**Background**

Drain contractors and municipal crews need to look inside buried pipes and ducts too small to enter. They need a tethered, wheeled camera crawler that drives in from a manhole, shows the pipe ahead and is hauled back by its tether. Battery, screen and controls stay at the reel. About 300 crawlers will be built a year.

**Goals**

- Work in round pipes of 110 mm bore and more, and on flat floors.
- Drive forwards and backwards at 0.2 m/s or more, and correct its own course.
- Pull 17 N on the level, the drag of 100 m of tether.
- Climb a 30° slope with little tether out.
- Send a 1080p picture of the pipe ahead, with its own light.
- Survive a broken window without flooding drive or electronics. The window must be replaceable from outside.

**Constraints**

- Length: 330 mm at most, without the tether and whatever is fixed to it.
- Mass: 2.7 kg at most, so that one hand can lower it.
- Clearance under the body: at least 8 mm on a flat floor.
- Tether: 5 mm diameter, 100 m long, with two twisted pairs. One carries 48 V and commands, the other video.
- Power: 28 W at most, at the crawler.
- Recovery: a jammed crawler is hauled out by the tether with 490 N, from straight astern to 30° upward. The electrical connection must not carry this pull.
- Environment: sewage, grit and standing water, sealed to IP68, −10 to +50 °C.
- Front accessories: existing ones fix to eight M3 threads, in two rows of four at 10 mm pitch both ways.

---

### Grip decides more than motor power

Pulling 17 N on 60 mm wheels takes 17 × 0.03 / 2 = 0.26 N m on each side. A small gearmotor gives that. The tyres are the harder limit. At 2.59 kg the crawler weighs 25.4 N, so with a friction of 0.7 it can pull 25.4 × 0.7 = 17.8 N on a flat floor. Mass is therefore useful up to the limit, and every wheel has to drive. If only one axle drove, about half the weight would be lost to grip and the pull would fall to about 9 N.

A narrow pipe helps. In a 110 mm bore the tyres stand on their 7 mm outer shoulders, 37° up the wall. The contact force rises by 1/cos 37°, and the grip becomes 22.3 N.

### Two motors in a 45 mm body

Four wheels on a 186.8 mm wheelbase carry a hull 45 mm wide. Each side has its own motor, and a speed difference steers, so there are no pivots to seal.

A 22 mm gearmotor with encoder is 59.7 mm long and cannot lie across the hull. Four of them, one to a wheel, do not fit either: the space between the two brackets' motor faces is 143 mm long and takes two end to end. So two motors lie on the centre line. One drives the right front axle and the other the left rear, each through a mitre gear pair. A belt takes the drive to the other wheel on that side. The left side is the right side turned half round, so both use the same parts.

The motor gives 0.4 N m at 76 rpm. About 0.38 N m reaches the axle, against the 0.26 N m needed. The other 0.12 N m must cover the drag of the shaft seals and the belt, still to be measured.

### Keeping tooth forces off the gearbox

The mitre gears have module 0.8 and 25 teeth. At the 0.55 N m peak the teeth push with 0.55 / 0.0086 = 64 N, or 66 N across the shaft with the separating force. The pinion overhangs, so it runs in two flanged bearings in a milled bracket, and the motor shaft supplies only torque. The nearer bearing sees about 130 N against its 490 N rating.

The belt is HTD 3M, 4 mm wide, on 20-tooth pulleys. Two spans and one pulley circumference make 433.6 mm. The stock 435 mm belt has 1.4 mm of slack and goes on after the axles. A roller on its back then takes up the slack, set by a jack screw through the deck. If the driven wheel lifts, the belt carries 0.38 / 0.00955 = 40 N. Whether 13 N of preload keeps it from jumping teeth is to be worked out.

### Where the steel goes

Hull and lid weigh about 0.71 kg in aluminium. In steel they would bring the crawler to almost 4 kg. All-aluminium construction would throw away grip. So the hull and lid are 6061-T6, and the side covers, hubs, motor brackets and tow post are stainless. The two 3.42 mm covers alone add about 0.33 kg over aluminium ones, worth 2.3 N of pull, and they sit low.

That alone would leave the pull at 16.8 N, just short of 17 N. So a stainless ballast bar, 20 × 6 mm and 230 mm long, is let in flush under the belly. It adds 0.14 kg over the aluminium it replaces, and 2.5 mm of hull remain between it and the drive bay. Its three screws end in the solid metal of the ribs and the middle pillar.

At 300 a year the hull is milled from bar. Its bays open to the sides and the top, and the ballast's pocket to the belly, where cutters reach them. A 5.5 mm deck separates the greased gears below from the boards above. The lid is milled too. Covers, wheel discs, tension arms and the ballast bar are laser-cut. Axles, hubs, carriers and pulleys are turned. Only the nitrile tyres need a mould, and their pockets open outward so that it draws off.

### Shafts that turn in grit

Each axle runs in a 4 mm bearing in the hull's centre rib and an 8 mm bearing in a carrier bonded into the cover. Outside that come a twin-lip seal, a grease space and a V-ring. The axle is 420 stainless, because the seal's track is induction hardened to 54 HRC and ground.

Lid, covers, carriers, camera and connector seal on nitrile O-rings squeezed 22 to 23%. Cover, lid and ballast screws end in blind holes, so a leaking thread leads nowhere. Those threads are bare aluminium under stainless screws, so a weak threadlocker fills them to keep sewage out. Sewage will also corrode the bare hull and lid against the stainless parts; both must be anodised, which isn't in the model yet.

### A window that may break

A 3 mm toughened glass sits on a gasket under a screwed acetal bezel, which comes out from the front. Behind it, six LEDs surround the lens of a bought 1080p module. The module is sealed into its housing and the lamp wires are potted, so a broken glass floods only the lamp. The accessory threads are below the window.

### Hauling out with 490 N

A pull through the plug would load its contacts. Instead, a mesh grip on the tether leads through a wire-rope strop, snap hook and bow shackle to a steel post in the tail. Tether is left slack between grip and plug. A fixed eye would take an upward pull sideways; the shackle swings into line. With its pin only 27.5 mm from the hull, though, the 30 mm wide end of the hook would touch the plug above about 25°. The post therefore holds the pin 47.5 mm out. At 30° the middle of the wide end is then 32 mm from the plug's end, and the hook reaches 16.5 mm from there, so 15 mm stay free whichever way it is turned. The slack tether can pass over the hook in a bend of about 37 mm radius, seven times its own diameter.

At 30° upward the post sees 245 N across, 47.5 mm from its shoulder, and 424 N along. With the shoulder's edge as pivot, the stud carries 245 × 47.5 / 9.7 + 424 = 1,620 N, or 98 MPa at its 4.6 mm relief, about half of what the steel yields at. Its tightening torque must still be set, to keep the shoulder seated without yielding the stud. Hook and shackle are rated at 120 kg, 2.4 times the pull.

### Wiring and supply

The tether plugs into a sealed M12 connector, with pins on the crawler and shrouded sockets on the live side. One board converts 48 V to 12 V and drives the video. The other runs the motors, with each bridge limited to 0.94 A. Motor leads rise through two deck openings, and all leads join these two boards by latched plugs. No lead crosses a moving joint. The motors brake by being shorted. There is no holding brake, so standing still on a slope is to be tested.

### Building and opening it

The ballast bar is screwed into the belly first. Motors go in from the sides and are dowelled and screwed through the deck. Axles, belts, loose pulley flanges and wheel bearings follow, then the covers, and the belts are tensioned from above. Camera, tail fittings and boards come next. The crawler is tested open, closed, pressure-tested through a port in the tail, and given its wheels. Boards come out under the lid as one unit, and each drive side comes out behind its cover once its wheels are off. A motor also needs the boards out, because its bracket's screws are under them.

### Verdict on each target

- **110 mm bore:** met. The closest metal, the wheel disc's edge, clears the wall by 3 mm.
- **Length, mass, clearance:** met, at 318 mm of 330 from the front tyres to the end of the shackle, 2.59 kg of 2.7, and 10 mm where 8 are asked. The hook is counted with the tether's strop.
- **Speed:** met. It is 0.24 m/s on the flat and 0.23 m/s on the shoulders in the smallest pipe, against 0.2 m/s.
- **17 N pull:** not shown on a flat floor. The 17.8 N rests on an assumed friction of 0.7, and 0.67 is needed; round pipes give more. The margin is small: slime will lower the figure and must be tested. If grip falls short, the tyre's rubber or tread must change.
- **30° slope:** met at friction 0.7. It needs 12.7 N and the flat-floor grip is 15.4 N. Wet slopes are to be tested.
- **Course correction:** to be tested. The wheelbase is three times the 62 mm track, so the tyres scrub in a turn. Turning on the spot takes 95% of the flat-floor grip, so steering under full tether drag must be worked out.
- **28 W:** to be tested. The 12 V side can draw 2.1 A, or 25 W, which leaves little for converter loss. The tether brings 0.7 A at 38 V, or 26.6 W, so the converter must reach 95% or the bridges' limit must come down.
- **490 N recovery:** post, shackle and hook carry the pull by the sums above. Keeping it off the plug is met from straight astern to 30° upward, where the hook clears the plug by 15 mm. The grip's hold on the tether is to be tested.
- **IP68, broken window, −10 to +50 °C:** to be tested, including motor heat in the closed hull. IP68's depth and time must be agreed with the buyer. To stand sewage, hull and lid must still be anodised. Changing the window from outside is met.
- **Picture and light:** the module gives 1080p; the picture after 100 m of tether is to be tested. The ring of six small LEDs draws only 0.66 W; its light in narrow pipes and reach in wide ones are to be tested.
- **Accessory threads:** met, eight M3 on the 10 mm grid.
- **Tether:** met. Its two pairs use the connector's four pins.
- **300 a year:** met by the choice of processes; only the tyre needs a mould.

design.py (build123d, millimetres) builds the pieces and their assembly, and ends with product, the parts list, where each made piece names the folder of its shop programs. Its other words: bodies: what moves as one, the first standing still; joins: how the copies of a body hold; joints: a tree, each at 0 in the pose drawn; after: joints that move first; holds_by: the pair that keeps a setting, or hand, or load; stops: copies that meet at the end of a range; couples: gears, screws, belts and cables; rolls: how it runs on the floor; cables: drawn only; order: each copy with the way it comes from, and how far; show: about six seconds of the product at work; slack: loose by nature, but captive; along: threaded on before the wire is fixed; yearly: how many are made in a year; spec: the ratings, loads, sizes and flows of such a product; drives: what moves each axis. Part 1 of 3:

FILE: design.py
"""Tethered four-wheel camera crawler for pipes of 110 mm bore and more.

The nose looks along -y. The right side (x negative) is driven at its front axle; the left side is the same
parts turned half round, and so is driven at its rear axle. A name that ends in _X is a distance from the
centre plane, _Y one from mid-length, and _Z a height above the floor.
"""
import math

from build123d import *


# Threads
PITCH = {2.5: 0.45, 3: 0.5, 4: 0.7, 5: 0.8, 6: 1, 12: 1, 16: 1.5}  # by major diameter
CLEAR = {2.5: 2.9, 3: 3.4, 4: 4.5, 5: 5.5}  # clearance holes
RUN_OUT = 2  # pitches of plain core hole under a blind thread
SINK_D = 6  # countersink for ISO 7046 M3
SINK_HEAD_D = 5.6  # head of that screw
SINK_DROP = (SINK_D - SINK_HEAD_D) / 2  # the head lies this far under the face
LEAD = 0.3  # lead-in chamfers and broken edges

# Hull
LENGTH, WIDTH = 240, 45
BELLY_Z, RIM_Z, TOP_Z = 10, 64, 70
SIDE_X, END_Y = WIDTH / 2, LENGTH / 2
CORNER_R = 1  # upright corners of hull and lid
AXLE_Z, WHEELBASE = 30, 186.8  # leaves the stock belt enough slack to go on
AXLE_Y = WHEELBASE / 2
NOSE_HOLE_PITCH, NOSE_HOLE_Z, NOSE_HOLE_MOUTH = 10, 31, 3.6  # two rows of four M3 about that height
NOSE_HOLE_DEPTH = 5
DRIVE_BAY_R = 11.5  # half height of the drive bay, which opens to both sides
DRIVE_BAY_CORNER = 3.5
RIB_X, RIB_PAST = 5, 6  # centre rib for the inner bearings, and how far it runs past its axle
RIB_HOLE_D = 7  # between the two bearing seats
PILLAR_L = 10  # pillar for the tension arms, as wide as the ribs
DECK_T = 5.5  # between drive bay and board bay
DECK_Z = AXLE_Z + DRIVE_BAY_R + DECK_T
BAY_W, BAY_R = 26.4, 5  # board bay
TROUGH_W, LEDGE_Z = 21, 52  # narrower below, to leave 2 mm behind the flat-bottomed holes of the cover screws
NOSE_WALL, TAIL_WALL = 17, 16
BAY_L, BAY_MIDDLE = LENGTH - NOSE_WALL - TAIL_WALL, (NOSE_WALL - TAIL_WALL) / 2
LEAD_WAY_W, LEAD_WAY_L, LEAD_WAY_X, LEAD_WAY_Y, LEAD_WAY_DEPTH = 12, 8, 2, 9.5, 8  # deck openings for the motor leads
WELL_L, WELL_DEPTH = 11, 2.5  # in the deck, under the connector's thread
WELL_Y = END_Y - TAIL_WALL - WELL_L / 2
CORD, GROOVE_W, GROOVE_DEPTH = 1.5, 1.9, 1.15  # O-ring cord of lid and covers, and its groove
LID_SEAL_L, LID_SEAL_W, LID_SEAL_R = 223, 30.2, 6  # along the middle of the groove
COVER_SEAL_R = 13.25
THIN_CORD, THIN_DEPTH = 1, 0.78  # the smaller O-rings and their grooves

# Lid
LID_T, LID_CHAMFER = TOP_Z - RIM_Z, 3
LID_SCREW_PITCH, LID_SCREW_X = 58, (17.5, 18.5, 18.5, 18.5, 17.5)  # row by row; the end rows stand further in
LID_SCREW_ROWS = len(LID_SCREW_X)
LID_SCREWS = [(s * x, (k - (LID_SCREW_ROWS - 1) / 2) * LID_SCREW_PITCH) for s in (-1, 1) for k, x in enumerate(LID_SCREW_X)]
SEAT_D, SEAT_DEPTH = 6.2, 3  # scalloped seats for ISO 4762 M3
LID_THREAD = 6.5
DOWEL_D, DOWEL_X, DOWEL_Y = 3, 18, 95
DOWEL_L, DOWEL_HOLE, DOWEL_PRESS, DOWEL_PLAY = 12, 7, 0.02, 0.1  # ISO 2338 3 x 12, tight in the hull and free in the lid
DOWEL_LAND, DOWEL_RELIEF_D = 1.5, 3.6  # the lid guides on a short land, so it can be lifted by one end
DOWELS = [(s * DOWEL_X, -DOWEL_Y) for s in (-1, 1)]
LID_POCKET_L, LID_POCKET_DEPTH = 192, 2.5  # head room for the leads

# Side covers
RECESS_L, RECESS_Z, RECESS_R, COVER_GAP = 235, 53, 4, 0.3
COVER_T = 3.42
COVER_X = SIDE_X - COVER_T
COVER_SCREW_PITCH, COVER_SCREW_COLUMNS, COVER_SCREW_ROWS, COVER_END_SCREW_Y = 50, 5, (13.5, 48.5), 113.5
COVER_SCREWS = [((k - (COVER_SCREW_COLUMNS - 1) / 2) * COVER_SCREW_PITCH, z - AXLE_Z) for z in COVER_SCREW_ROWS for k in range(COVER_SCREW_COLUMNS)]
COVER_SCREWS += [(s * COVER_END_SCREW_Y, 0) for s in (-1, 1)]  # from the middle of the axle line
COVER_THREAD = 5.6

# Ballast
BALLAST_W, BALLAST_L, BALLAST_T, BALLAST_R, BALLAST_PLAY = 20, 230, 6, 4, 0.2  # steel bar, flush in the belly between the cover screws
BALLAST_THREAD = 5
BALLAST_SCREWS = [(0, y) for y in (-95, 0, 95)]  # under the ribs and the pillar, so that they stay clear of the drive bay

# Axles, bearings and shaft seals
INNER_BEARING = (4, 9, 4)  # 684: bore, outside, width
OUTER_BEARING = (8, 16, 5)  # 688
ROLLER = (3, 10, 4)  # 623
SEAL_D, SEAL_W, SEAL_OVER, SEAL_GAP = 14, 4, 0.15, 0.2  # twin-lip seal 8 x 14 x 4, which stands clear of the bearing
AXLE_START_X, GEAR_X, PULLEY_X, SHOULDER_X, BEARING_X, AXLE_END_X = 1.3, 7.5, 11.3, 16.7, 18, 34.2
END_FLOAT = 0.1  # of an axle between its two seats
TRACK_X = BEARING_X + OUTER_BEARING[2]
SEAL_X = TRACK_X + SEAL_GAP
SEAT_SHAFT_D, SEAT_PLAY = 6, 0.02  # seat of bevel and pulley
JOURNAL_OVER = 0.005  # k5 journals; the axles' outer rings slide in H7 seats, so a cover comes off by hand
TRACK_D = 7.98  # the wheel bearing slides over the seal's track after the belt, and is held by a retainer that lets go under a puller
TRACK_HRC, TRACK_CASE = 54, 0.5  # induction hardened under the seal, then ground
SHIELD_DROP = 0.2  # a bearing's shields lie so far under its faces
CLIP_GROOVE_D, CLIP_GROOVE_W, CLIP_T = 5.7, 0.8, 0.7  # DIN 471 6 x 0.7
KEY_W, KEY_L, KEY_X, KEYSEAT_DEPTH, KEYWAY_R = 2, 8, 11.7, 1.2, 4  # DIN 6885 A 2 x 2 x 8
HEX_AF, HEX_PLAY, AXLE_THREAD = 6, 0.04, 7.3  # wheel seat, tapped for ISO 4762 M4 x 8
HEX_BLANK_D, HEX_LEAD = 7, 0.8  # the tip's lead runs in under the flats
CONE_L = (TRACK_D - HEX_BLANK_D) / 2  # the hub's countersink finds the axle, and then seats on this 90 degree cone
SPACER_D = 10
CARRIER_D, CARRIER_PLAY, CARRIER_NOSE_D = 20, 0.03, 19.6  # bonded into the cover with retaining compound
CARRIER_FLANGE_D, CARRIER_FLANGE_T = 22.9, 1.2  # pilots in the round end of the drive bay
CARRIER_GROOVE_W, NOSE_BORE, NOSE_T = 1.4, 8.6, 0.6  # the V-ring runs on the nose, and the room behind it is packed with grease
CARRIER_X = COVER_X - CARRIER_FLANGE_T
CARRIER_NOSE_X = SEAL_X + SEAL_W + NOSE_T
CARRIER_L = CARRIER_NOSE_X - CARRIER_X
CARRIER_GROOVE_D = CARRIER_D - 2 * THIN_DEPTH

# Belt drive, HTD 3M
BELT_PITCH, BELT_TEETH, BELT_W = 3, 145, 4
BELT_BACK, BELT_LAND, BELT_TOOTH_W, BELT_TOOTH_H = 0.8, 0.38, 1.7, 1.15  # from the pitch line
PULLEY_TEETH, PULLEY_GROOVE_W, PULLEY_GROOVE_DEPTH = 20, 1.9, 1.28
PULLEY_TIP_R = 0.3  # ISO 13050 H3M tooth tips, which clear the roots of the belt's teeth
PULLEY_FLANGE_D, PULLEY_FLANGE_T, FLANGE_BOSS_D = 22, 0.8, 10  # the outer flange is loose, and goes on after the belt
PULLEY_R = PULLEY_TEETH * BELT_PITCH / (2 * math.pi)
PULLEY_D, PULLEY_L = round(2 * (PULLEY_R - BELT_LAND), 2), SHOULDER_X - PULLEY_X
PULLEY_GROOVE_AT = PULLEY_D / 2 - PULLEY_GROOVE_DEPTH + PULLEY_GROOVE_W / 2
BELT_X = (PULLEY_X + PULLEY_FLANGE_T + SHOULDER_X) / 2
ARM_L, ARM_W, ARM_T, ARM_Y, ARM_Z, ARM_DIP = 9, 7, 5.8, -2, 37, 20  # right tension arm; the dip takes up the belt's slack
PIVOT_D, PIVOT_L, PIVOT_THREAD, PIVOT_NECK, PIVOT_PLAY = 4, 6, 7, 1.5, 0.1  # shoulder screw 4 x 6, M3
ARM_X = RIB_X + (PIVOT_L - ARM_T) / 2
ROLLER_X = BELT_X - ROLLER[2] / 2
SHIM_D, SHIM_T = 6, ROLLER_X - ARM_X - ARM_T  # DIN 988 3 x 6 x 1.5
JACK_X, JACK_Y, JACK_L, JACK_TIP_D = 6.7, 7, 10, 2.3  # set from above once the cover holds the axles: two turns past slack give 13 N
JACKS = [(-s * JACK_X, s * JACK_Y) for s in (1, -1)]

# Mitre gears and motors
MODULE, BEVEL_TEETH, BEVEL_FACE, BACKLASH, PRESSURE_ANGLE = 0.8, 25, 4, 0.12, 20  # the teeth run in NLGI 2 EP gear grease
PINION_BEARING, PINION_FLANGE_D, PINION_FLANGE_T = (6, 10, 3), 11.2, 0.6  # two MF106 take the tooth forces off the gear motor
PINION_SHOULDER_D, PINION_PLAY = 7.2, 0.04  # the shoulder sets the mounting distance; the D bore slides on the motor's shaft
MOTOR_D, GEARBOX_L, CAN_L, ENCODER_D, ENCODER_L = 22, 21.7, 32, 19.7, 6
MOTOR_SHAFT_D, MOTOR_SHAFT_L, MOTOR_FLAT, MOTOR_FLAT_L = 4, 12, 3.5, 8
MOTOR_BOSS_D, MOTOR_BOSS_H, MOTOR_PCD, MOTOR_THREAD = 12, 2, 17, 4
MOTOR_SINK_D, MOTOR_HEAD_D = 5, 4.7  # countersink and head of ISO 7046 M2.5
MOTOR_FACE = 22  # from the axle
BRACKET_W, BRACKET_T, BRACKET_BELOW, BRACKET_CORNER = 22.6, 9.5, 11.3, 1
PILOT_D, PILOT_DEPTH, BRACKET_BORE = 12.05, 2.8, 9.99  # for the motor's boss, and N7 for both bearings
BRACKET_SCREW_X, BRACKET_SCREW_AT, BRACKET_THREAD = 7, 6.8, 5.5  # from the motor's face
BRACKET_DOWEL_X, BRACKET_DOWEL_AT, BRACKET_DOWEL_IN, BRACKET_DOWEL_PLAY = 6, 2.3, 4, 0.02  # they stand proud of the deck, to be drawn
PINION_SEAT, PINION_END = MOTOR_FACE - BRACKET_T - PINION_FLANGE_T, MOTOR_FACE - PILOT_DEPTH + PINION_FLANGE_T  # from the cone's apex
MOTOR_Y = AXLE_Y - MOTOR_FACE
MOTOR_END_Y = MOTOR_Y - GEARBOX_L - CAN_L - ENCODER_L
MOTOR_HOLES = [(MOTOR_PCD / 2 * c, MOTOR_PCD / 2 * s) for c, s in ((1, 0), (0, 1), (-1, 0), (0, -1))]
BRACKET_SCREWS, BRACKET_DOWELS = [[(s * x, end * (MOTOR_Y + at)) for end in (-1, 1) for s in (end, -end)]
                                  for x, at in ((BRACKET_SCREW_X, BRACKET_SCREW_AT), (BRACKET_DOWEL_X, BRACKET_DOWEL_AT))]

# Wheels
TYRE_D, TYRE_X, FACE_X = 60, 25.6, 36
TYRE_W = FACE_X - TYRE_X
SHOULDER_R, RIB_EDGE_R, TREAD_RIB_W = 7, 0.8, 2.6
POCKETS, POCKET_W, POCKET_TAPER, POCKET_FLOOR = 16, 6.8, 4, (25.2, 24.4)  # floor radius at the rib and at the outer face
POCKET_TURN = -12  # from the hub screws
DISC_D, HUB_SCREW_PCD = 44, 18
DISC_T = 1.52
DISC_X = FACE_X - DISC_T
HUB_FLANGE_D, HUB_FLANGE_X, HUB_DISH_D = 49, 25.8, 32
HUB_FLANGE_T, HUB_D, HUB_FLOOR_D, HUB_WEB = 1.4, 34, 26, 4
PEG_PCD, PEG_HOLE, PEG_MOUTH = 40, 4, 4.8  # chamfered holes in the hub's flange
PEGS, PEG_TURN, PEG_D, PEG_L = 4, 45, 3.8, 1  # the tyre's pegs sit in them, so that it can't creep round on a wet hub
HUB_X, TYRE_SEAT_X = DISC_X - HUB_WEB, HUB_FLANGE_X + HUB_FLANGE_T
TYRE_STRETCH, TYRE_PINCH, TYRE_GAP = 0.8, 0.4, 0.2  # on the hub, under the disc and round its edge
DRIVEN_TURN = 12
TOOTH_TURN = 360 / PULLEY_TEETH
BELTED_TURN = DRIVEN_TURN + TOOTH_TURN * (WHEELBASE % BELT_PITCH) / BELT_PITCH
PINION_TURN = -DRIVEN_TURN + 3.5 * 360 / BEVEL_TEETH

# Camera
CAMERA_Z, BEZEL_D, BEZEL_BORE = 54, 16, 12.5
LEDS, LED_R, LED_SIZE = 6, 4.35, (3.5, 2.8, 0.65)  # 2835 package
BEZEL_T, BEZEL_PITCH, BEZEL_THREAD = 1.7, 0.5, 2.6  # M16 x 0.5, screwed in 0.4 turn from where the glass meets the gasket
NOTCH_W, NOTCH_R, NOTCH_DEPTH = 1.2, 7, 0.6  # for a pin spanner
GLASS_T, GLASS_PLAY, LAMP_GAP = 3, 0.2, 1.05  # stepped, so that it lies flush inside the bezel
GASKET_T, GASKET_SET = 1, 0.8  # it seals the glass and cushions a bump; free and squeezed
WINDOW_SEAT_D, WINDOW_SEAT_L, CAMERA_LEAD_ANGLE = BEZEL_D - BEZEL_PITCH, 5.5, 30  # wider than the O-ring, which a cone then leads in
GLASS_D, CAMERA_FACE = WINDOW_SEAT_D - GLASS_PLAY, GLASS_T + GASKET_SET
CAMERA_D, CAMERA_PLAY, CAMERA_TAIL_D = 14.5, 0.04, 13
CAMERA_RIM_L, CAMERA_HEAD_L, CAMERA_L = 5.3, 11, 17.5  # rim, head and tail end so far behind the nose
CAMERA_LEAD_L = (WINDOW_SEAT_D - CAMERA_D) / 2 / math.tan(math.radians(CAMERA_LEAD_ANGLE))
RING_D, RING_HOLE, RING_T, RING_PLAY = 13, 3.5, 1, 0.1  # LED board
RING_FLOOR = GLASS_T + LAMP_GAP + RING_T
BAFFLE = (2.6, 1.3)  # O-ring round the lens
CAMERA_GROOVE_AT, CAMERA_GROOVE_W = 7.3, 2
CAMERA_LOCK_AT, CAMERA_FLAT_L, CAMERA_FLAT_DEPTH = 13.8, 4, 1  # the set screw ends 0.5 under the lid
SET_SCREW_L = 4  # ISO 4026 M3 x 4
SENSOR_D, SENSOR_L, SENSOR_PLAY, LENS_D = 6, 20, 0.04, 3.4  # 1080p camera module, sealed into its bore
LAMP_WIRE_R, LAMP_WIRE_HOLE, POTTING_L = 4.6, 1.5, 8  # potted, so that a broken glass floods only the lamp

# Boards and their carrier
BOARD_W, BOARD_L, BOARD_T, BOARD_R, BOARD_Y, BOARD_HOLE = 25, 72, 1.6, 2, 46, 2.7
BOARD_HOLES = [(8, -18), (-8, 2)]  # on the controller; half a turn round on the power board
VIDEO_STAGE_L, ACCESS_D = 13, 6.5  # the power board runs on over the carrier's rear screw
TRAY_W, TRAY_T, TRAY_R, TRAY_RAIL, TRAY_BAR, TRAY_MIDDLE = 20.6, 5.5, 2, 2, 10, 32
TRAY_L, TRAY_TOP_L, TRAY_END, TRAY_WINDOW_R = 187, 2 * BOARD_Y + BOARD_L, 4, 3.5
TRAY_SCREW_Y, TRAY_EAR_T, TRAY_HOLE, TRAY_THREAD = 90, 2.2, 3.6, 6.8  # on ears, so that all lifts out as one
TRAY_PILOT_D = 1.7
BOARD_Z = DECK_Z + TRAY_T
BOARD_TOP_Z = BOARD_Z + BOARD_T
BOARD_SCREWS = [(s * x, s * (y - BOARD_Y)) for s in (1, -1) for x, y in BOARD_HOLES]
TRAY_SCREWS = [(0, s * TRAY_SCREW_Y) for s in (-1, 1)]
PIN_PITCH, SOCKET_DEEP, SOCKET_H, SOCKET_ENDS, MATED_H, WIRE_D = 1.25, 4.25, 4.05, 4.5, 7, 0.9  # JST GH, top entry
PLUG_GRIP = 0.04
CONTROLLER_SOCKETS = {"camera": (4, -4.5, -31.5), "lamp": (2, 6, -31.5), "right motor": (6, -6, 32), "left motor": (6, 6, 32),
                      "link": (10, 3.5, 24.5), "water": (2, -8.6, 24.5)}  # ways and place on the board
POWER_SOCKETS = {"link": (10, 3.5, -31.5), "tether": (4, 0, 31.5), "video": (2, -8.2, 45)}
WATER_PAD, WATER_PAD_Y = (14, 5, 1.2), 11.5
DESICCANT, DESICCANT_Y = (20, 30, 3), -48  # stuck under the lid

# Tail
CONNECTOR_Z, CONNECTOR_THREAD, CONNECTOR_SEAL_D = 53, 16, 18.5  # M12 A-coded in M16 x 1.5; the dead side has the pins
CONNECTOR_FLANGE_D, CONNECTOR_FLANGE_T, CONNECTOR_TAIL, CONNECTOR_CUP, CONNECTOR_TAPPED = 20, 3, 15, 4, 20
BARREL_L, BARREL_BORE, BARREL_DEEP, INSERT_D, PIN_L = 13, 8.4, 8.5, 10, 6.5
CONTACTS, CONTACT_D = [(a * 1.945, b * 1.945) for a, b in ((1, 1), (-1, 1), (-1, -1), (1, -1))], 1  # IEC 61076-2-101
PLUG_REACH, PLUG_RING_L, PLUG_D, PLUG_BODY_L, PLUG_RELIEF_D, PLUG_L = 8, 12, 14.5, 27, 9, 38  # moulded on; the live side has the sockets
PLUG_COLLAR_D, PLUG_COLLAR_T = 10.6, 1.5  # the nut draws it against the barrel's rim
POST_Z, POST_THREAD = 28, 16.5  # the tow post sets the shackle astern of the plug, so that the hook can't lever on it
POST_D, POST_BASE_L, POST_NECK_D, POST_L, POST_TIP = 20, 37, 14, 54, 2
STUD_L, STUD_RELIEF_D, STUD_RELIEF_L = 14, 4.6, 2  # M6
LUG_W, LUG_L, LUG_HOLE_AT = 10, 13, 47.5  # its flats take a 10 mm spanner
SHACKLE_WIRE, SHACKLE_JAW, SHACKLE_BOW, SHACKLE_INSIDE, SHACKLE_EYE = 5, 11, 16, 20, 10  # bow shackle 5; it swings to follow a pull up the manhole
SHACKLE_PIN_HOLE, SHACKLE_HEAD_D, SHACKLE_HEAD_H = 5.2, 8, 4  # its M5 pin has a hexagon socket
SHACKLE_X, BOW_R = SHACKLE_JAW / 2 + SHACKLE_WIRE, (SHACKLE_BOW + SHACKLE_WIRE) / 2
BOW_MIDDLE = SHACKLE_INSIDE + (SHACKLE_WIRE - SHACKLE_BOW) / 2  # from the pin
PORT_X, PORT_Z, PORT_THREAD, PORT_D, PORT_DEPTH = 12, 39, 8.5, 2.5, 21.5  # pressure test port M5
PORT_SEAL = (5.7, 7.3, 10, 1)  # bonded seal M5: lip, ring inside, outside, thickness
HOOK_L, HOOK_WIRE, HOOK_WIDE, HOOK_EYE, HOOK_RIVET, HOOK_TIP = 60, 6, 30, 9, 9.9, 33  # DIN 5299 D 60 x 6
HOOK_NUT_D, HOOK_NUT_L, HOOK_NUT_TRAVEL = 9, 11, 7  # screws over the tip and locks the gate
HOOK_SWING = 37.5  # the gate opens until it meets the hook's back, which leaves 7.2 between tip and nut for a 5 mm strop or bow
HOOK_LEAN, HOOK_CONTACT = 34, 35  # the stiff strop holds it up; the shackle bears so far round its wide end
HOOK_SMALL_R, HOOK_BIG_R = (HOOK_EYE + HOOK_WIRE) / 2, (HOOK_WIDE - HOOK_WIRE) / 2
HOOK_HIGH = HOOK_L - 1.5 * HOOK_WIRE - HOOK_BIG_R
TETHER_D, STROP_D = 5, 5  # the strop is 3 mm stainless wire rope in a black coat; it hauls, so no live core is bent round the hook
COIL_R, COIL_TILT, COIL_TURN, COIL_IN_HOOK = 27, (-13, -4), 4, 5.6  # the strop's eye, which hangs in the hook's narrow end
SLEEVE_AT, SLEEVE_L, SLEEVE_WALL, TIE_AT = 312, 14, 1, 150  # degrees round the coil from the hook
GRIP_AT, GRIP_WAY = (16, 264, 35), (0.3, 1, -0.2)  # the mesh at the strop's far end, which tightens on the tether as it is pulled
GRIP_L, GRIP_LAY, GRIP_WIRE, GRIP_NECK, GRIP_COLLAR_D, GRIP_COLLAR_L = 150, 25, 1, 12, 7.5, 14
HUMP = [((-3, 224, 66), (0.2, 1, 0.1)), ((9, 244, 68), (1, 1, 0.1)), ((28, 267, 66), (0.3, 1, -0.2))]  # the tether swings across level with the lid: place and heading
BIGHT = [((20, 305, 61), (0, 1, -0.2)), ((50, 334, 45), (1, 0, -0.35)), ((82, 295, 30), (0, -1, -0.15))]  # and falls away over the grip
SLACK_R, SLACK_AT = 30, (46, 225, 26)  # it stays slack between plug and grip when the strop is taut
TIE_W, TIE_T, TIE_HEAD = 4.8, 1.3, (5.6, 8, 7.9)  # strap and head of a nylon tie

BASE = (Align.CENTER, Align.CENTER, Align.MIN)
UNDER = (Align.CENTER, Align.CENTER, Align.MAX)


def sin(degrees):
    return math.sin(math.radians(degrees))


def cos(degrees):
    return math.cos(math.radians(degrees))


def bore(d, depth):
    """A hole that goes down from each current location."""
    Cylinder(d / 2, depth, align=UNDER, mode=Mode.SUBTRACT)


def tapped(d, depth):
    """A blind thread and the core hole under it."""
    bore(d, depth)
    bore(d - PITCH[d], depth + RUN_OUT * PITCH[d])


def sunk(d, mouth):
    """A 90 degree countersink on a hole."""
    Cone(d / 2, mouth / 2, (mouth - d) / 2, align=UNDER, mode=Mode.SUBTRACT)


def side_plane(side, x):
    """Looks out of the left (1) or right (-1) side, from the middle of the axle line."""
    return Plane((side * x, 0, AXLE_Z), x_dir=(0, side, 0), z_dir=(side, 0, 0))


NOSE = Plane((0, -END_Y, 0), x_dir=(1, 0, 0), z_dir=(0, -1, 0))
TAIL = Plane((0, END_Y, 0), x_dir=(-1, 0, 0), z_dir=(0, 1, 0))
BELLY = Plane((0, 0, BELLY_Z), x_dir=(1, 0, 0), z_dir=(0, 0, -1))


def make_hull():
    with BuildPart() as hull:
        with BuildSketch(Plane.XY.offset(BELLY_Z)):
            RectangleRounded(WIDTH, LENGTH, CORNER_R)
        extrude(amount=RIM_Z - BELLY_Z)
        chamfer(hull.edges().group_by(Axis.Z)[-1] + hull.edges().group_by(Axis.Z)[0], LEAD)
        for side in (1, -1):
            with BuildSketch(side_plane(side, SIDE_X)) as recess:  # for the cover, open at the belly
                with Locations((0, RECESS_Z - AXLE_Z)):
                    Rectangle(RECESS_L, RECESS_Z, align=(Align.CENTER, Align.MAX))
                fillet(recess.vertices(), RECESS_R)
            extrude(amount=-COVER_T, mode=Mode.SUBTRACT)
            with BuildSketch(side_plane(side, SIDE_X)):  # its edge is broken
                with Locations((0, RECESS_Z / 2 - AXLE_Z)):
                    RectangleRounded(RECESS_L + 2 * LEAD, RECESS_Z + 2 * LEAD, RECESS_R + LEAD)
            extrude(amount=-LEAD, taper=45, mode=Mode.SUBTRACT)
            with BuildSketch(side_plane(side, COVER_X)):  # O-ring groove
                SlotCenterToCenter(WHEELBASE, 2 * COVER_SEAL_R + GROOVE_W)
                SlotCenterToCenter(WHEELBASE, 2 * COVER_SEAL_R - GROOVE_W, mode=Mode.SUBTRACT)
            extrude(amount=-GROOVE_DEPTH, mode=Mode.SUBTRACT)
            with BuildSketch(side_plane(side, COVER_X)):  # belt room
                SlotCenterToCenter(WHEELBASE, 2 * DRIVE_BAY_R)
            extrude(amount=RIB_X - COVER_X, mode=Mode.SUBTRACT)
            with Locations(side_plane(side, RIB_X)), Locations((AXLE_Y, 0), (-AXLE_Y, 0)):  # seats for bearing 684
                bore(INNER_BEARING[1], INNER_BEARING[2])
                bore(RIB_HOLE_D, RIB_X)
                sunk(INNER_BEARING[1], INNER_BEARING[1] + 2 * LEAD)
            with Locations(side_plane(side, COVER_X)), Locations(*COVER_SCREWS):
                tapped(3, COVER_THREAD)
            with Locations(side_plane(side, RIB_X)), Locations((-ARM_Y, ARM_Z - AXLE_Z)):  # tension arm's pivot
                bore(3, 2 * RIB_X)
        with BuildSketch(side_plane(1, 0)):  # motor rooms, right through
            with GridLocations(AXLE_Y - RIB_PAST + PILLAR_L / 2, 0, 2, 1):
                RectangleRounded(AXLE_Y - RIB_PAST - PILLAR_L / 2, 2 * DRIVE_BAY_R, DRIVE_BAY_CORNER)
        extrude(amount=RIB_X, both=True, mode=Mode.SUBTRACT)
        for width, floor in ((BAY_W, LEDGE_Z), (TROUGH_W, DECK_Z)):  # board bay
            with BuildSketch(Plane.XY.offset(RIM_Z)):
                with Locations((0, BAY_MIDDLE)):
                    RectangleRounded(width, BAY_L, BAY_R)
            extrude(amount=floor - RIM_Z, mode=Mode.SUBTRACT)
        with BuildSketch(Plane.XY.offset(RIM_Z)):  # lid's O-ring groove
            RectangleRounded(LID_SEAL_W + GROOVE_W, LID_SEAL_L + GROOVE_W, LID_SEAL_R + GROOVE_W / 2)
            RectangleRounded(LID_SEAL_W - GROOVE_W, LID_SEAL_L - GROOVE_W, LID_SEAL_R - GROOVE_W / 2, mode=Mode.SUBTRACT)
        extrude(amount=-GROOVE_DEPTH, mode=Mode.SUBTRACT)
        with BuildSketch(Plane.XY.offset(DECK_Z)):
            with Locations((LEAD_WAY_X, LEAD_WAY_Y), (-LEAD_WAY_X, -LEAD_WAY_Y)):
                RectangleRounded(LEAD_WAY_W, LEAD_WAY_L, DRIVE_BAY_CORNER)
        extrude(amount=-LEAD_WAY_DEPTH, mode=Mode.SUBTRACT)
        with BuildSketch(Plane.XY.offset(DECK_Z)):
            with Locations((0, WELL_Y)):
                RectangleRounded(TROUGH_W, WELL_L, BAY_R)
        extrude(amount=-WELL_DEPTH, mode=Mode.SUBTRACT)
        with Locations((0, 0, DECK_Z)):
            with Locations(*BRACKET_SCREWS):
                bore(CLEAR[3], DECK_T)
                sunk(CLEAR[3], SINK_D)
            with Locations(*BRACKET_DOWELS):
                bore(DOWEL_D - DOWEL_PRESS, DECK_T)
            with Locations(*JACKS):
                bore(3, DECK_T)
            with Locations(*TRAY_SCREWS):
                tapped(3, TRAY_THREAD)
        with Locations((0, 0, RIM_Z)):
            with Locations(*LID_SCREWS):
                tapped(3, LID_THREAD)
            with Locations(*DOWELS):
                bore(DOWEL_D - DOWEL_PRESS, DOWEL_HOLE)
            with Locations((0, CAMERA_LOCK_AT - END_Y)):  # camera's set screw, inside the O-ring
                bore(3, RIM_Z - CAMERA_Z)
        with Locations(NOSE):
            with Locations((0, CAMERA_Z)):
                bore(BEZEL_D, BEZEL_THREAD)
                bore(WINDOW_SEAT_D, WINDOW_SEAT_L)
                bore(CAMERA_D, CAMERA_HEAD_L)
                bore(CAMERA_TAIL_D, NOSE_WALL + BAY_R)
            with Locations((0, CAMERA_Z, -WINDOW_SEAT_L)):
                Cone(CAMERA_D / 2, WINDOW_SEAT_D / 2, CAMERA_LEAD_L, align=UNDER, mode=Mode.SUBTRACT)
            with Locations((0, NOSE_HOLE_Z)), GridLocations(NOSE_HOLE_PITCH, NOSE_HOLE_PITCH, 4, 2):  # accessory holes
                tapped(3, NOSE_HOLE_DEPTH)
                sunk(3, NOSE_HOLE_MOUTH)
        with BuildSketch(BELLY):  # ballast's pocket
            RectangleRounded(BALLAST_W + BALLAST_PLAY, BALLAST_L + BALLAST_PLAY, BALLAST_R + BALLAST_PLAY / 2)
        extrude(amount=-BALLAST_T, mode=Mode.SUBTRACT)
        with Locations(BELLY), Locations(*[(x, y, -BALLAST_T) for x, y in BALLAST_SCREWS]):
            tapped(3, BALLAST_THREAD)
        with Locations(TAIL):  # connector, tow post and test port
            with Locations((0, CONNECTOR_Z)):
                bore(CONNECTOR_THREAD, CONNECTOR_TAPPED)
                bore(CONNECTOR_SEAL_D, THIN_DEPTH)
            with Locations((0, POST_Z)):
                tapped(6, POST_THREAD)
            with Locations((-PORT_X, PORT_Z)):
                tapped(5, PORT_THREAD)
                bore(PORT_D, PORT_DEPTH)
    return hull.part


def make_lid():
    with BuildPart() as lid:
        Box(WIDTH, LENGTH, LID_T, align=BASE)
        chamfer(lid.edges().group_by(Axis.Z)[-1], LID_CHAMFER)
        with BuildSketch():
            RectangleRounded(WIDTH, LENGTH, CORNER_R)
        extrude(amount=LID_T, mode=Mode.INTERSECT)
        chamfer(lid.edges().group_by(Axis.Z)[0], LEAD)
        with BuildSketch():
            RectangleRounded(BAY_W, LID_POCKET_L, BAY_R)
        extrude(amount=LID_POCKET_DEPTH, mode=Mode.SUBTRACT)
        with Locations((0, 0, LID_T)):
            with Locations(*LID_SCREWS):
                bore(CLEAR[3], LID_T)
                bore(SEAT_D, SEAT_DEPTH)
            with Locations(*DOWELS):
                bore(DOWEL_D + DOWEL_PLAY, LID_T)
        with Locations(*[Location((x, y, 0), (180, 0, 0)) for x, y in DOWELS]):
            bore(DOWEL_RELIEF_D, LID_T - DOWEL_LAND)
            with Locations((0, 0, DOWEL_LAND - LID_T)):
                sunk(DOWEL_D + DOWEL_PLAY, DOWEL_RELIEF_D)
    return lid.part


def make_side_cover():
    with BuildPart() as cover:
        with BuildSketch() as outline:
            with Locations((0, BELLY_Z - AXLE_Z)):
                Rectangle(RECESS_L - 2 * COVER_GAP, RECESS_Z - COVER_GAP - BELLY_Z, align=(Align.CENTER, Align.MIN))
            fillet(outline.vertices().group_by(Axis.Y)[-1], RECESS_R - COVER_GAP)
        extrude(amount=COVER_T)
        with Locations((0, 0, COVER_T)):
            with GridLocations(WHEELBASE, 0, 2, 1):
                bore(CARRIER_D, COVER_T)
            with Locations(*COVER_SCREWS):
                bore(CLEAR[3], COVER_T)
                sunk(CLEAR[3], SINK_D)
        with Locations(-Plane.XY), GridLocations(WHEELBASE, 0, 2, 1):  # lead-in for the carrier's O-ring
            sunk(CARRIER_D, CARRIER_D + 2 * LEAD)
    return cover.part


def make_ballast_bar():
    """The face lies on z = 0."""
    with BuildPart() as bar:
        with BuildSketch():
            RectangleRounded(BALLAST_W, BALLAST_L, BALLAST_R)
        extrude(amount=-BALLAST_T)
        with Locations(*BALLAST_SCREWS):
            bore(CLEAR[3], BALLAST_T)
            sunk(CLEAR[3], SINK_D)
    return bar.part


def make_bearing_carrier():
    with BuildPart() as carrier:
        Cylinder(CARRIER_FLANGE_D / 2, CARRIER_FLANGE_T, align=BASE)
        Cylinder((CARRIER_D - CARRIER_PLAY) / 2, SIDE_X - CARRIER_X, align=BASE)
        Cylinder(CARRIER_NOSE_D / 2, CARRIER_L, align=BASE)
        chamfer(carrier.edges().group_by(Axis.Z)[-1] + carrier.edges().group_by(Axis.Z)[0], LEAD)
        with Locations((0, 0, SIDE_X - CARRIER_X)):  # leads into the cover
            Cone((CARRIER_D - CARRIER_PLAY) / 2, CARRIER_NOSE_D / 2, 2 * LEAD, align=BASE)
        with BuildSketch(Plane.XY.offset(CARRIER_FLANGE_T + COVER_T / 2)):
            Circle(CARRIER_D)
            Circle(CARRIER_GROOVE_D / 2, mode=Mode.SUBTRACT)
        extrude(amount=CARRIER_GROOVE_W / 2, both=True, mode=Mode.SUBTRACT)
        with Locations(-Plane.XY):
            bore(OUTER_BEARING[1], TRACK_X + END_FLOAT - CARRIER_X)
            bore(SEAL_D, SEAL_X + SEAL_W - CARRIER_X)
            bore(NOSE_BORE, CARRIER_L)
            sunk(OUTER_BEARING[1], OUTER_BEARING[1] + 2 * LEAD)
        with Locations((-Plane.XY).offset(CARRIER_X - TRACK_X - END_FLOAT)):
            sunk(SEAL_D, SEAL_D + 2 * LEAD)
    return carrier.part


def make_axle():
    """z = 0 lies in the crawler's centre plane."""
    with BuildPart() as axle:
        for d, start, end in ((INNER_BEARING[0] + JOURNAL_OVER, AXLE_START_X, RIB_X), (SEAT_SHAFT_D - SEAT_PLAY, RIB_X, SHOULDER_X), (TRACK_D, SHOULDER_X, HUB_X)):
            with Locations((0, 0, start)):
                Cylinder(d / 2, end - start, align=BASE)
        rims = axle.edges().filter_by(GeomType.CIRCLE).group_by(Axis.Z)
        chamfer(rims[0] + rims[1].sort_by(SortBy.RADIUS)[-1:], LEAD)
        with Locations((0, 0, HUB_X)):
            Cone(TRACK_D / 2, HEX_BLANK_D / 2, CONE_L, align=BASE)
            Cylinder(HEX_BLANK_D / 2, AXLE_END_X - HUB_X, align=BASE)
        chamfer(axle.edges().group_by(Axis.Z)[-1], HEX_LEAD)
        with BuildSketch(Plane.XY.offset(HUB_X + CONE_L)):
            Circle(HEX_BLANK_D)
            RegularPolygon((HEX_AF - HEX_PLAY) / 2, 6, major_radius=False, mode=Mode.SUBTRACT)
        extrude(amount=AXLE_END_X - HUB_X, mode=Mode.SUBTRACT)
        with BuildSketch(Plane.XY.offset(GEAR_X)):
            Circle(SEAT_SHAFT_D)
            Circle(CLIP_GROOVE_D / 2, mode=Mode.SUBTRACT)
        extrude(amount=-CLIP_GROOVE_W, mode=Mode.SUBTRACT)
        with BuildSketch(Plane.YZ.offset(SEAT_SHAFT_D / 2)):
            with Locations((0, KEY_X)):
                SlotOverall(KEY_L, KEY_W, rotation=90)
        extrude(amount=-KEYSEAT_DEPTH, mode=Mode.SUBTRACT)
        with Locations((0, 0, AXLE_END_X)):
            tapped(4, AXLE_THREAD)
    return axle.part


def keyed_bore(length):
    """6 H7 with a DIN 6885 keyway toward +x, up from each current location."""
    Cylinder(SEAT_SHAFT_D / 2, length, align=BASE, mode=Mode.SUBTRACT)
    Box(KEYWAY_R, KEY_W, length, align=(Align.MIN, Align.CENTER, Align.MIN), mode=Mode.SUBTRACT)


def make_pulley():
    with BuildPart() as pulley:
        with BuildSketch() as teeth:
            Circle(PULLEY_D / 2)
            with PolarLocations(PULLEY_GROOVE_AT, PULLEY_TEETH):
                Circle(PULLEY_GROOVE_W / 2, mode=Mode.SUBTRACT)
            fillet(teeth.vertices(), PULLEY_TIP_R)
        extrude(amount=PULLEY_L)
        Cylinder(PULLEY_FLANGE_D / 2, PULLEY_FLANGE_T, align=BASE)
        keyed_bore(PULLEY_L)
    return pulley.part


def make_pulley_flange():
    """Guides the belt's outer edge; its boss bears on the wheel bearing's inner ring."""
    with BuildPart() as flange:
        Cylinder(PULLEY_FLANGE_D / 2, PULLEY_FLANGE_T, align=BASE)
        Cylinder(FLANGE_BOSS_D / 2, BEARING_X - SHOULDER_X, align=BASE)
        with Locations(-Plane.XY):
            bore(OUTER_BEARING[0], BEARING_X - SHOULDER_X)
    return flange.part


def make_axle_spacer():
    with BuildPart() as spacer:
        Cylinder(SPACER_D / 2, PULLEY_X - GEAR_X, align=BASE)
        chamfer(spacer.edges().filter_by(GeomType.CIRCLE), LEAD)
        keyed_bore(PULLEY_X - GEAR_X)
    return spacer.part


def make_motor_bracket():
    """The motor's face lies on z = 0; +x is up."""
    with BuildPart() as bracket:
        with BuildSketch() as outline:
            with Locations((DRIVE_BAY_R, 0)):
                Rectangle(DRIVE_BAY_R + BRACKET_BELOW, BRACKET_W, align=(Align.MAX, Align.CENTER))
            fillet(outline.vertices(), BRACKET_CORNER)
        extrude(amount=BRACKET_T)
        with Locations(-Plane.XY):
            bore(BRACKET_BORE, BRACKET_T)
            bore(PILOT_D, PILOT_DEPTH)
            sunk(PILOT_D, PILOT_D + 2 * LEAD)
            with Locations((0, 0, -PILOT_DEPTH)):
                sunk(BRACKET_BORE, BRACKET_BORE + LEAD)
        with Locations((0, 0, BRACKET_T)):
            sunk(BRACKET_BORE, BRACKET_BORE + LEAD)
            with Locations(*MOTOR_HOLES):
                bore(CLEAR[2.5], BRACKET_T)
                sunk(CLEAR[2.5], MOTOR_SINK_D)
        with Locations(Plane.YZ.offset(DRIVE_BAY_R)):
            with Locations(*[(s * BRACKET_SCREW_X, BRACKET_SCREW_AT) for s in (-1, 1)]):
                tapped(3, BRACKET_THREAD)
            with Locations(*[(s * BRACKET_DOWEL_X, BRACKET_DOWEL_AT) for s in (-1, 1)]):
                bore(DOWEL_D + BRACKET_DOWEL_PLAY, BRACKET_DOWEL_IN + 1)
    return bracket.part


def make_tension_arm():
    with BuildPart() as arm:
        with BuildSketch():
            with Locations((ARM_L / 2, 0)):
                SlotCenterToCenter(ARM_L, ARM_W)
            Circle((PIVOT_D + PIVOT_PLAY) / 2, mode=Mode.SUBTRACT)
            with Locations((ARM_L, 0)):
                Circle(3 / 2, mode=Mode.SUBTRACT)  # M3 for the roller
        extrude(amount=ARM_T)
    return arm.part


def make_hub():
    """The disc lies on z = 0."""
    with BuildPart() as hub:
        Cylinder(HUB_D / 2, DISC_X - HUB_FLANGE_X, align=UNDER)
        chamfer(hub.edges().group_by(Axis.Z)[-1], 2 * LEAD)
        with Locations((0, 0, HUB_FLANGE_X - DISC_X)):
            Cylinder(HUB_FLANGE_D / 2, HUB_FLANGE_T, align=BASE)
        with Locations((-Plane.XY).offset(DISC_X - HUB_FLANGE_X)):
            Cone(HUB_FLOOR_D / 2, HUB_DISH_D / 2, HUB_X - HUB_FLANGE_X, align=UNDER, mode=Mode.SUBTRACT)
            with PolarLocations(PEG_PCD / 2, PEGS, PEG_TURN):
                bore(PEG_HOLE, HUB_FLANGE_T)
                sunk(PEG_HOLE, PEG_MOUTH)
        with Locations((-Plane.XY).offset(HUB_WEB)):
            sunk(HEX_AF - 1, TRACK_D)
        with BuildSketch():
            RegularPolygon(HEX_AF / 2, 6, major_radius=False)
        extrude(amount=-HUB_WEB, mode=Mode.SUBTRACT)
        with PolarLocations(HUB_SCREW_PCD / 2, 2):
            bore(4, HUB_WEB)
    return hub.part


def make_wheel_disc():
    with BuildPart() as disc:
        with BuildSketch():
            Circle(DISC_D / 2)
            with GridLocations(HUB_SCREW_PCD / 2, 0, 3, 1):
                Circle(CLEAR[4] / 2, mode=Mode.SUBTRACT)
        extrude(amount=DISC_T)
    return disc.part


def make_tyre():
    """The inner wall lies on z = 0. It is stretched over the hub, and the disc clamps it against the flange."""
    with BuildPart() as tyre:
        Cylinder(TYRE_D / 2, TYRE_W, align=BASE)
        fillet(tyre.edges().group_by(Axis.Z)[-1], SHOULDER_R)
        fillet(tyre.edges().group_by(Axis.Z)[0], RIB_EDGE_R)
        with BuildPart(mode=Mode.PRIVATE) as pocket:  # open to the outer side, so that the mould draws off
            with BuildSketch(Plane.XZ):
                Polygon((POCKET_FLOOR[0], TREAD_RIB_W), (TYRE_D, TREAD_RIB_W), (TYRE_D, TYRE_W), (POCKET_FLOOR[1], TYRE_W), align=None)
            extrude(amount=POCKET_W, both=True)
            with BuildSketch():
                with Locations((TYRE_D / 2 - POCKET_W / 2, 0)):
                    Trapezoid(POCKET_W, 2 * POCKET_W, 90 - POCKET_TAPER, rotation=90)
            extrude(amount=TYRE_W, mode=Mode.INTERSECT)
        with PolarLocations(0, POCKETS, POCKET_TURN):
            add(pocket.part, mode=Mode.SUBTRACT)
        with Locations((0, 0, TYRE_W)):
            bore(HUB_D - TYRE_STRETCH, TYRE_W)
            bore(DISC_D + 2 * TYRE_GAP, DISC_T - TYRE_PINCH)
        with Locations(-Plane.XY):
            bore(HUB_FLANGE_D + TYRE_GAP, TYRE_SEAT_X - TYRE_X)
        with Locations((0, 0, TYRE_SEAT_X - TYRE_X)), PolarLocations(PEG_PCD / 2, PEGS, PEG_TURN):
            Cylinder(PEG_D / 2, PEG_L, align=UNDER)
    return tyre.part


def make_camera_housing():
    """z = 0 lies in the hull's nose and the housing runs down -z; +y is up. The window's gasket lies on its rim."""
    with BuildPart() as housing:
        with Locations((0, 0, -CAMERA_FACE)):
            Cylinder(GLASS_D / 2, CAMERA_RIM_L - CAMERA_FACE, align=UNDER)
            Cylinder((CAMERA_D - CAMERA_PLAY) / 2, CAMERA_HEAD_L - CAMERA_FACE, align=UNDER)
            chamfer(housing.edges().group_by(Axis.Z)[0], LEAD)
            Cylinder((CAMERA_TAIL_D - CAMERA_PLAY) / 2, CAMERA_L - CAMERA_FACE, align=UNDER)
        chamfer(housing.edges().group_by(Axis.Z)[0], LEAD)
        with BuildSketch(Plane.XY.offset(-CAMERA_GROOVE_AT)):
            Circle(CAMERA_D)
            Circle(CAMERA_D / 2 - GROOVE_DEPTH, mode=Mode.SUBTRACT)
        extrude(amount=-CAMERA_GROOVE_W, mode=Mode.SUBTRACT)
        bore(RING_D + RING_PLAY, RING_FLOOR)
        bore(SENSOR_D, CAMERA_L)
        with PolarLocations(LAMP_WIRE_R, 2):
            bore(LAMP_WIRE_HOLE, CAMERA_L)
        with Locations((0, CAMERA_TAIL_D / 2, -CAMERA_LOCK_AT)):  # the set screw on this flat keeps the view level
            Box(CAMERA_TAIL_D, 2 * CAMERA_FLAT_DEPTH, CAMERA_FLAT_L, mode=Mode.SUBTRACT)
        with Locations(Plane.XZ.offset(CAMERA_TAIL_D / 2)), Locations((0, -CAMERA_LOCK_AT)):  # M3, locks the module
            bore(3, CAMERA_TAIL_D / 2)
    return housing.part


def make_bezel():
    """The face lies on z = 0."""
    with BuildPart() as bezel:
        Cylinder(BEZEL_D / 2, BEZEL_T, align=UNDER)
        bore(BEZEL_BORE, BEZEL_T)
        with BuildSketch():
            SlotOverall(2 * NOTCH_R, NOTCH_W)
        extrude(amount=-NOTCH_DEPTH, mode=Mode.SUBTRACT)
    return bezel.part


def make_tow_post():
    """The shoulder lies on z = 0, and the shackle's pin along x."""
    with BuildPart() as post:
        Cylinder(POST_NECK_D / 2, POST_L, align=BASE)
        chamfer(post.edges().group_by(Axis.Z)[-1], POST_TIP)
        Cylinder(POST_D / 2, POST_BASE_L, align=BASE)
        chamfer(post.edges().group_by(Axis.Z)[0], LEAD)
        with Locations((0, 0, POST_BASE_L)):
            Cone(POST_D / 2, POST_NECK_D / 2, (POST_D - POST_NECK_D) / 2, align=BASE)
        Cylinder(STUD_RELIEF_D / 2, STUD_RELIEF_L, align=UNDER)
        with Locations((0, 0, -STUD_RELIEF_L)):
            shank(6, STUD_L - STUD_RELIEF_L)
        with Locations((0, 0, POST_L)), GridLocations(LUG_W + POST_D, 0, 2, 1):
            Box(POST_D, POST_D, LUG_L, align=UNDER, mode=Mode.SUBTRACT)
        with Locations(*[Plane((s * LUG_W / 2, 0, LUG_HOLE_AT), z_dir=(s, 0, 0)) for s in (-1, 1)]):
            bore(CLEAR[5], LUG_W)
            sunk(CLEAR[5], CLEAR[5] + 2 * LEAD)
    return post.part


def tray_windows():
    """From and to along y: between the leads' window in the middle, the cross bars and the ends."""
    inner, outer = sorted(abs(y) for _, y in BOARD_SCREWS[:2])
    half = [(TRAY_MIDDLE / 2 + TRAY_END, inner - TRAY_BAR / 2), (inner + TRAY_BAR / 2, outer - TRAY_BAR / 2), (outer + TRAY_BAR / 2, TRAY_TOP_L / 2 - TRAY_END)]
    return [(-b, -a) for a, b in half[::-1]] + [(-TRAY_MIDDLE / 2, TRAY_MIDDLE / 2)] + half


def make_board_carrier():
    with BuildPart() as tray:
        with BuildSketch():
            RectangleRounded(TRAY_W, TRAY_L, TRAY_R)
            for start, end in tray_windows():
                with Locations((0, (start + end) / 2)):
                    RectangleRounded(TRAY_W - 2 * TRAY_RAIL, end - start, TRAY_WINDOW_R, mode=Mode.SUBTRACT)
        extrude(amount=TRAY_T)
        with Locations((0, 0, TRAY_T)):
            with GridLocations(0, (TRAY_L + TRAY_TOP_L) / 2, 1, 2):
                Box(TRAY_W, (TRAY_L - TRAY_TOP_L) / 2, TRAY_T - TRAY_EAR_T, align=UNDER, mode=Mode.SUBTRACT)
            with Locations(*BOARD_SCREWS):
                bore(TRAY_PILOT_D, TRAY_T)
            with Locations(*TRAY_SCREWS):
                bore(TRAY_HOLE, TRAY_T)
    return tray.part


def long_board(holes, astern=0):
    with BuildPart() as board:
        with BuildSketch():
            with Locations((0, astern / 2)):
                RectangleRounded(BOARD_W, BOARD_L + astern, BOARD_R)
            with Locations(*holes):
                Circle(BOARD_HOLE / 2, mode=Mode.SUBTRACT)
            if astern:
                with Locations((0, TRAY_SCREW_Y - BOARD_Y)):
                    Circle(ACCESS_D / 2, mode=Mode.SUBTRACT)
        extrude(amount=BOARD_T)
    return board.part


def make_controller_board():
    return long_board(BOARD_HOLES)


def make_power_board():
    return long_board([(-x, -y) for x, y in BOARD_HOLES], VIDEO_STAGE_L)


def make_led_ring():
    with BuildPart() as ring:
        with BuildSketch():
            Circle(RING_D / 2)
            Circle(RING_HOLE / 2, mode=Mode.SUBTRACT)
        extrude(amount=RING_T)
    return ring.part

# Bought parts


def make_mitre_gear(pinion=False):
    """Straight mitre gear with its apex at the origin and a tooth gap toward +x; a pinion has a shank for its own bearings."""
    cone = MODULE * BEVEL_TEETH / 2 / sin(45)  # from the apex to the heel; also the pitch radius on the back cone
    toe = 1 - BEVEL_FACE / cone
    root, tip = cone - 1.25 * MODULE, cone + MODULE

    def heel(radius):
        return radius * cos(45), (2 * cone - radius) * sin(45)

    def flank(radius, side, z):
        involute = [math.tan(a) - a for a in (math.acos(min(cone * cos(PRESSURE_ANGLE) / radius, 1)), math.radians(PRESSURE_ANGLE))]
        angle = side * ((math.pi * MODULE + BACKLASH) / (4 * cone) + involute[0] - involute[1]) / cos(45)
        r, high = heel(radius)
        return r * z / high * math.cos(angle), r * z / high * math.sin(angle)

    with BuildPart(mode=Mode.PRIVATE) as gap:
        for z in (GEAR_X - 2, PULLEY_X):
            with BuildSketch(Plane.XY.offset(z)):
                with BuildLine():
                    left, right = [ThreePointArc(*[flank(r, side, z) for r in (root, cone, tip + MODULE / 8)]) for side in (1, -1)]
                    Line(left @ 0, right @ 0)
                    Line(left @ 1, right @ 1)
                make_face()
        loft(ruled=True)
    with BuildPart() as gear:
        with BuildSketch(Plane.XZ):
            (tip_r, tip_z), back_r = heel(tip), 2 * cone * sin(45) - PULLEY_X
            front_r = (tip_r + tip_z) * toe - GEAR_X
            Polygon((0, GEAR_X), (front_r, GEAR_X), (tip_r * toe, tip_z * toe), (tip_r, tip_z), (back_r, PULLEY_X), (0, PULLEY_X), align=None)
        revolve(axis=Axis.Z)
        with PolarLocations(0, BEVEL_TEETH):
            add(gap.part, mode=Mode.SUBTRACT)
        if pinion:
            with Locations((0, 0, PULLEY_X)):
                Cylinder(PINION_SHOULDER_D / 2, PINION_SEAT - PULLEY_X, align=BASE)
                Cylinder((PINION_BEARING[0] - SEAT_PLAY) / 2, PINION_END - PULLEY_X, align=BASE)
            chamfer(gear.edges().group_by(Axis.Z)[-1], LEAD)
            with BuildSketch():
                Circle((MOTOR_SHAFT_D + PINION_PLAY) / 2)
                with Locations((MOTOR_FLAT + PINION_PLAY / 2, 0)):
                    Rectangle(MOTOR_SHAFT_D, MOTOR_SHAFT_D, mode=Mode.SUBTRACT)
            extrude(amount=PINION_END, mode=Mode.SUBTRACT)
            with Locations((0, 0, PINION_END)):
                bore(MOTOR_SHAFT_D + PINION_PLAY, PINION_END - (MOTOR_FACE - MOTOR_SHAFT_L + MOTOR_FLAT_L) + LEAD)
        else:
            keyed_bore(PULLEY_X)
    return gear.part


def make_gearbox():
    with BuildPart() as box:
        Cylinder(MOTOR_D / 2, GEARBOX_L, align=UNDER)
        chamfer(box.edges().filter_by(GeomType.CIRCLE), 0.4)
        with BuildSketch(Plane.XY.offset(-MOTOR_THREAD - 1), Plane.XY.offset(2 - GEARBOX_L)):  # joints of cover, ring gear and flange
            Circle(MOTOR_D)
            Circle(MOTOR_D / 2 - 0.4, mode=Mode.SUBTRACT)
        extrude(amount=0.5, mode=Mode.SUBTRACT)
        Cylinder(MOTOR_BOSS_D / 2, MOTOR_BOSS_H, align=BASE)
        with Locations(*MOTOR_HOLES):
            bore(2.5, MOTOR_THREAD)
        Cylinder(MOTOR_SHAFT_D / 2 + 0.05, 2 * MOTOR_THREAD, mode=Mode.SUBTRACT)
    return box.part


def make_motor():
    with BuildPart() as motor:
        Cylinder(MOTOR_D / 2 - 0.05, CAN_L, align=UNDER)
        fillet(motor.edges().group_by(Axis.Z)[0], 0.6)
        Cylinder(ENCODER_D / 2, CAN_L + ENCODER_L, align=UNDER)  # Hall encoder under its cap
        chamfer(motor.edges().group_by(Axis.Z)[0], 0.5)
    return motor.part


def make_motor_shaft():
    with BuildPart() as shaft:
        with Locations((0, 0, MOTOR_SHAFT_L)):
            Cylinder(MOTOR_SHAFT_D / 2, MOTOR_SHAFT_L + MOTOR_THREAD, align=UNDER)
        chamfer(shaft.edges().group_by(Axis.Z)[-1], 0.4)
        with Locations((MOTOR_FLAT, 0, MOTOR_SHAFT_L)):
            Box(MOTOR_SHAFT_D, MOTOR_SHAFT_D, MOTOR_FLAT_L, align=UNDER, mode=Mode.SUBTRACT)
    return shaft.part


def belt_path():
    """The pitch line, clockwise from the top of the driven pulley: each wheel's centre, radius (negative for the
    roller on the belt's back) and the angles from upright at which the belt meets and leaves it."""
    roller = (AXLE_Y + ARM_Y + ARM_L * cos(ARM_DIP), ARM_Z - AXLE_Z - ARM_L * sin(ARM_DIP))
    roller_r = ROLLER[1] / 2 + BELT_BACK
    down, up = [math.asin((PULLEY_R + roller_r) / math.hypot(run, roller[1])) - math.atan2(roller[1], run) for run in (roller[0], WHEELBASE - roller[0])]
    return [(roller, -roller_r, down, -up), ((WHEELBASE, 0), PULLEY_R, -up, math.pi), ((0, 0), PULLEY_R, -math.pi, down)]


def on_wheel(wheel, angle, out=0):
    (x, y), r = wheel[:2]
    return Vector(x + (r + out) * math.sin(angle), y + (r + out) * math.cos(angle))


def make_belt():
    """The driven pulley turns about the origin, the other about x = WHEELBASE."""
    wheels = belt_path()
    pairs = list(zip(wheels[-1:] + wheels, wheels))
    spans = [((on_wheel(b, b[2]) - on_wheel(a, a[3])).length, b[1] * (b[3] - b[2])) for a, b in pairs]
    length = sum(map(sum, spans))

    def point(s, out):
        s %= length
        for (a, b), (run, wrap) in zip(pairs, spans):
            if s < run:
                return on_wheel(a, a[3], out) + (on_wheel(b, b[2]) - on_wheel(a, a[3])) * (s / run)
            if s < run + wrap:
                return on_wheel(b, b[2] + (s - run) / b[1], out)
            s -= run + wrap

    first = (math.radians(DRIVEN_TURN) - wheels[-1][3]) * PULLEY_R
    teeth = [first + k * length / BELT_TEETH for k in range(BELT_TEETH + 1)]
    inside = []
    for s, following in zip(teeth, teeth[1:]):
        foot = point(s + BELT_TOOTH_W / 2, -BELT_LAND)
        inside.append(Edge.make_three_point_arc(point(s - BELT_TOOTH_W / 2, -BELT_LAND), point(s, -BELT_LAND - BELT_TOOTH_H), foot))
        inside.append(Edge.make_line(foot, point(following - BELT_TOOTH_W / 2, -BELT_LAND)))
    with BuildPart() as belt:
        with BuildSketch():
            with BuildLine():
                for a, b in pairs:
                    Line(on_wheel(a, a[3], BELT_BACK), on_wheel(b, b[2], BELT_BACK))
                    ThreePointArc(*[on_wheel(b, angle, BELT_BACK) for angle in (b[2], (b[2] + b[3]) / 2, b[3])])
            make_face()
            with BuildLine():
                add(inside)
            make_face(mode=Mode.SUBTRACT)
        extrude(amount=BELT_W / 2, both=True)
    return belt.part


def make_ring(inside, outside, width, edge=0):
    with BuildPart() as ring:
        Cylinder(outside / 2, width, align=BASE)
        if edge:
            chamfer(ring.edges().filter_by(GeomType.CIRCLE), edge)
        if inside:
            Cylinder(inside / 2, width, align=BASE, mode=Mode.SUBTRACT)
    return ring.part


def make_bearing_rings(inside, outside, width):
    """Inner and outer ring of a shielded ball bearing."""
    between, shield = [round(inside + share * (outside - inside), 1) for share in (0.32, 0.7)]
    blank = make_ring(between + 0.1, outside, width, LEAD)
    with BuildPart() as outer:
        add(blank)
        with Locations(-Plane.XY, Plane.XY.offset(width)):
            bore(shield, SHIELD_DROP)
    return make_ring(inside, between, width), outer.part


def make_pinion_bearing():
    """Inner and outer ring; the flange begins at z = 0."""
    inner, plain = make_bearing_rings(*PINION_BEARING)
    flange = make_ring(PINION_BEARING[1] - 3 * LEAD, PINION_FLANGE_D, PINION_FLANGE_T)
    with BuildPart() as outer:
        add([plain, flange])
    return inner, outer.part


def make_lip_seal():
    """The closed back lies on z = 0; the sprung lip faces the water, and grease lies between it and the second."""
    r, h = OUTER_BEARING[0] / 2, (SEAL_D + SEAL_OVER - OUTER_BEARING[0]) / 2
    case = [(0.93, 0), (1, 0.1), (1, 0.9), (0.93, 1), (0.76, 1), (0.72, 0.95), (0.72, 0.28)]
    lip = [(0.3, 0.28), (0.25, 0.42), (0.3, 0.56), (0.3, 0.76), (0.36, 0.8), (0.36, 0.88), (0.3, 0.95), (0.23, 0.95), (-0.04, 0.72), (0.17, 0.3),
           (-0.02, 0.1), (0.03, 0.04), (0.18, 0.12), (0.22, 0)]
    with BuildPart() as seal:
        with BuildSketch(Plane.XZ):
            Polygon(*[(r + a * h, b * SEAL_W) for a, b in case], *[(r + a * SEAL_W, b * SEAL_W) for a, b in lip], align=None)
        revolve(axis=Axis.Z)
    return seal.part


def make_v_ring():
    """It turns with the axle and backs on the hub; its lip wipes the carrier's nose, which lies on z = 0."""
    fitted = HUB_X - CARRIER_NOSE_X
    with BuildPart() as ring:
        with BuildSketch(Plane.XZ):
            with Locations((TRACK_D / 2, 0)):
                Polygon((-0.1, 1), (1.9, -0.15), (2.1, 0.2), (0.7, 1.3), (1.7, 1.3), (1.3, fitted), (-0.1, fitted), align=None)
        revolve(axis=Axis.Z)
    return ring.part


def make_window():
    """The face lies on z = 0."""
    with BuildPart() as glass:
        Cylinder((BEZEL_BORE - GLASS_PLAY) / 2, GLASS_T, align=UNDER)
        with Locations((0, 0, -BEZEL_T)):
            Cylinder(GLASS_D / 2, GLASS_T - BEZEL_T, align=UNDER)
    return glass.part


def make_o_ring(inside, cord):
    with BuildPart() as ring:
        Torus((inside + cord) / 2, cord / 2)
    return ring.part


def make_laid_o_ring(outline):
    """A large O-ring as it lies in its groove."""
    path = outline.wire()
    with BuildPart() as ring:
        with BuildSketch(Plane(path @ 0, z_dir=path % 0)):
            Circle(CORD / 2)
        sweep(path=path)
    return ring.part
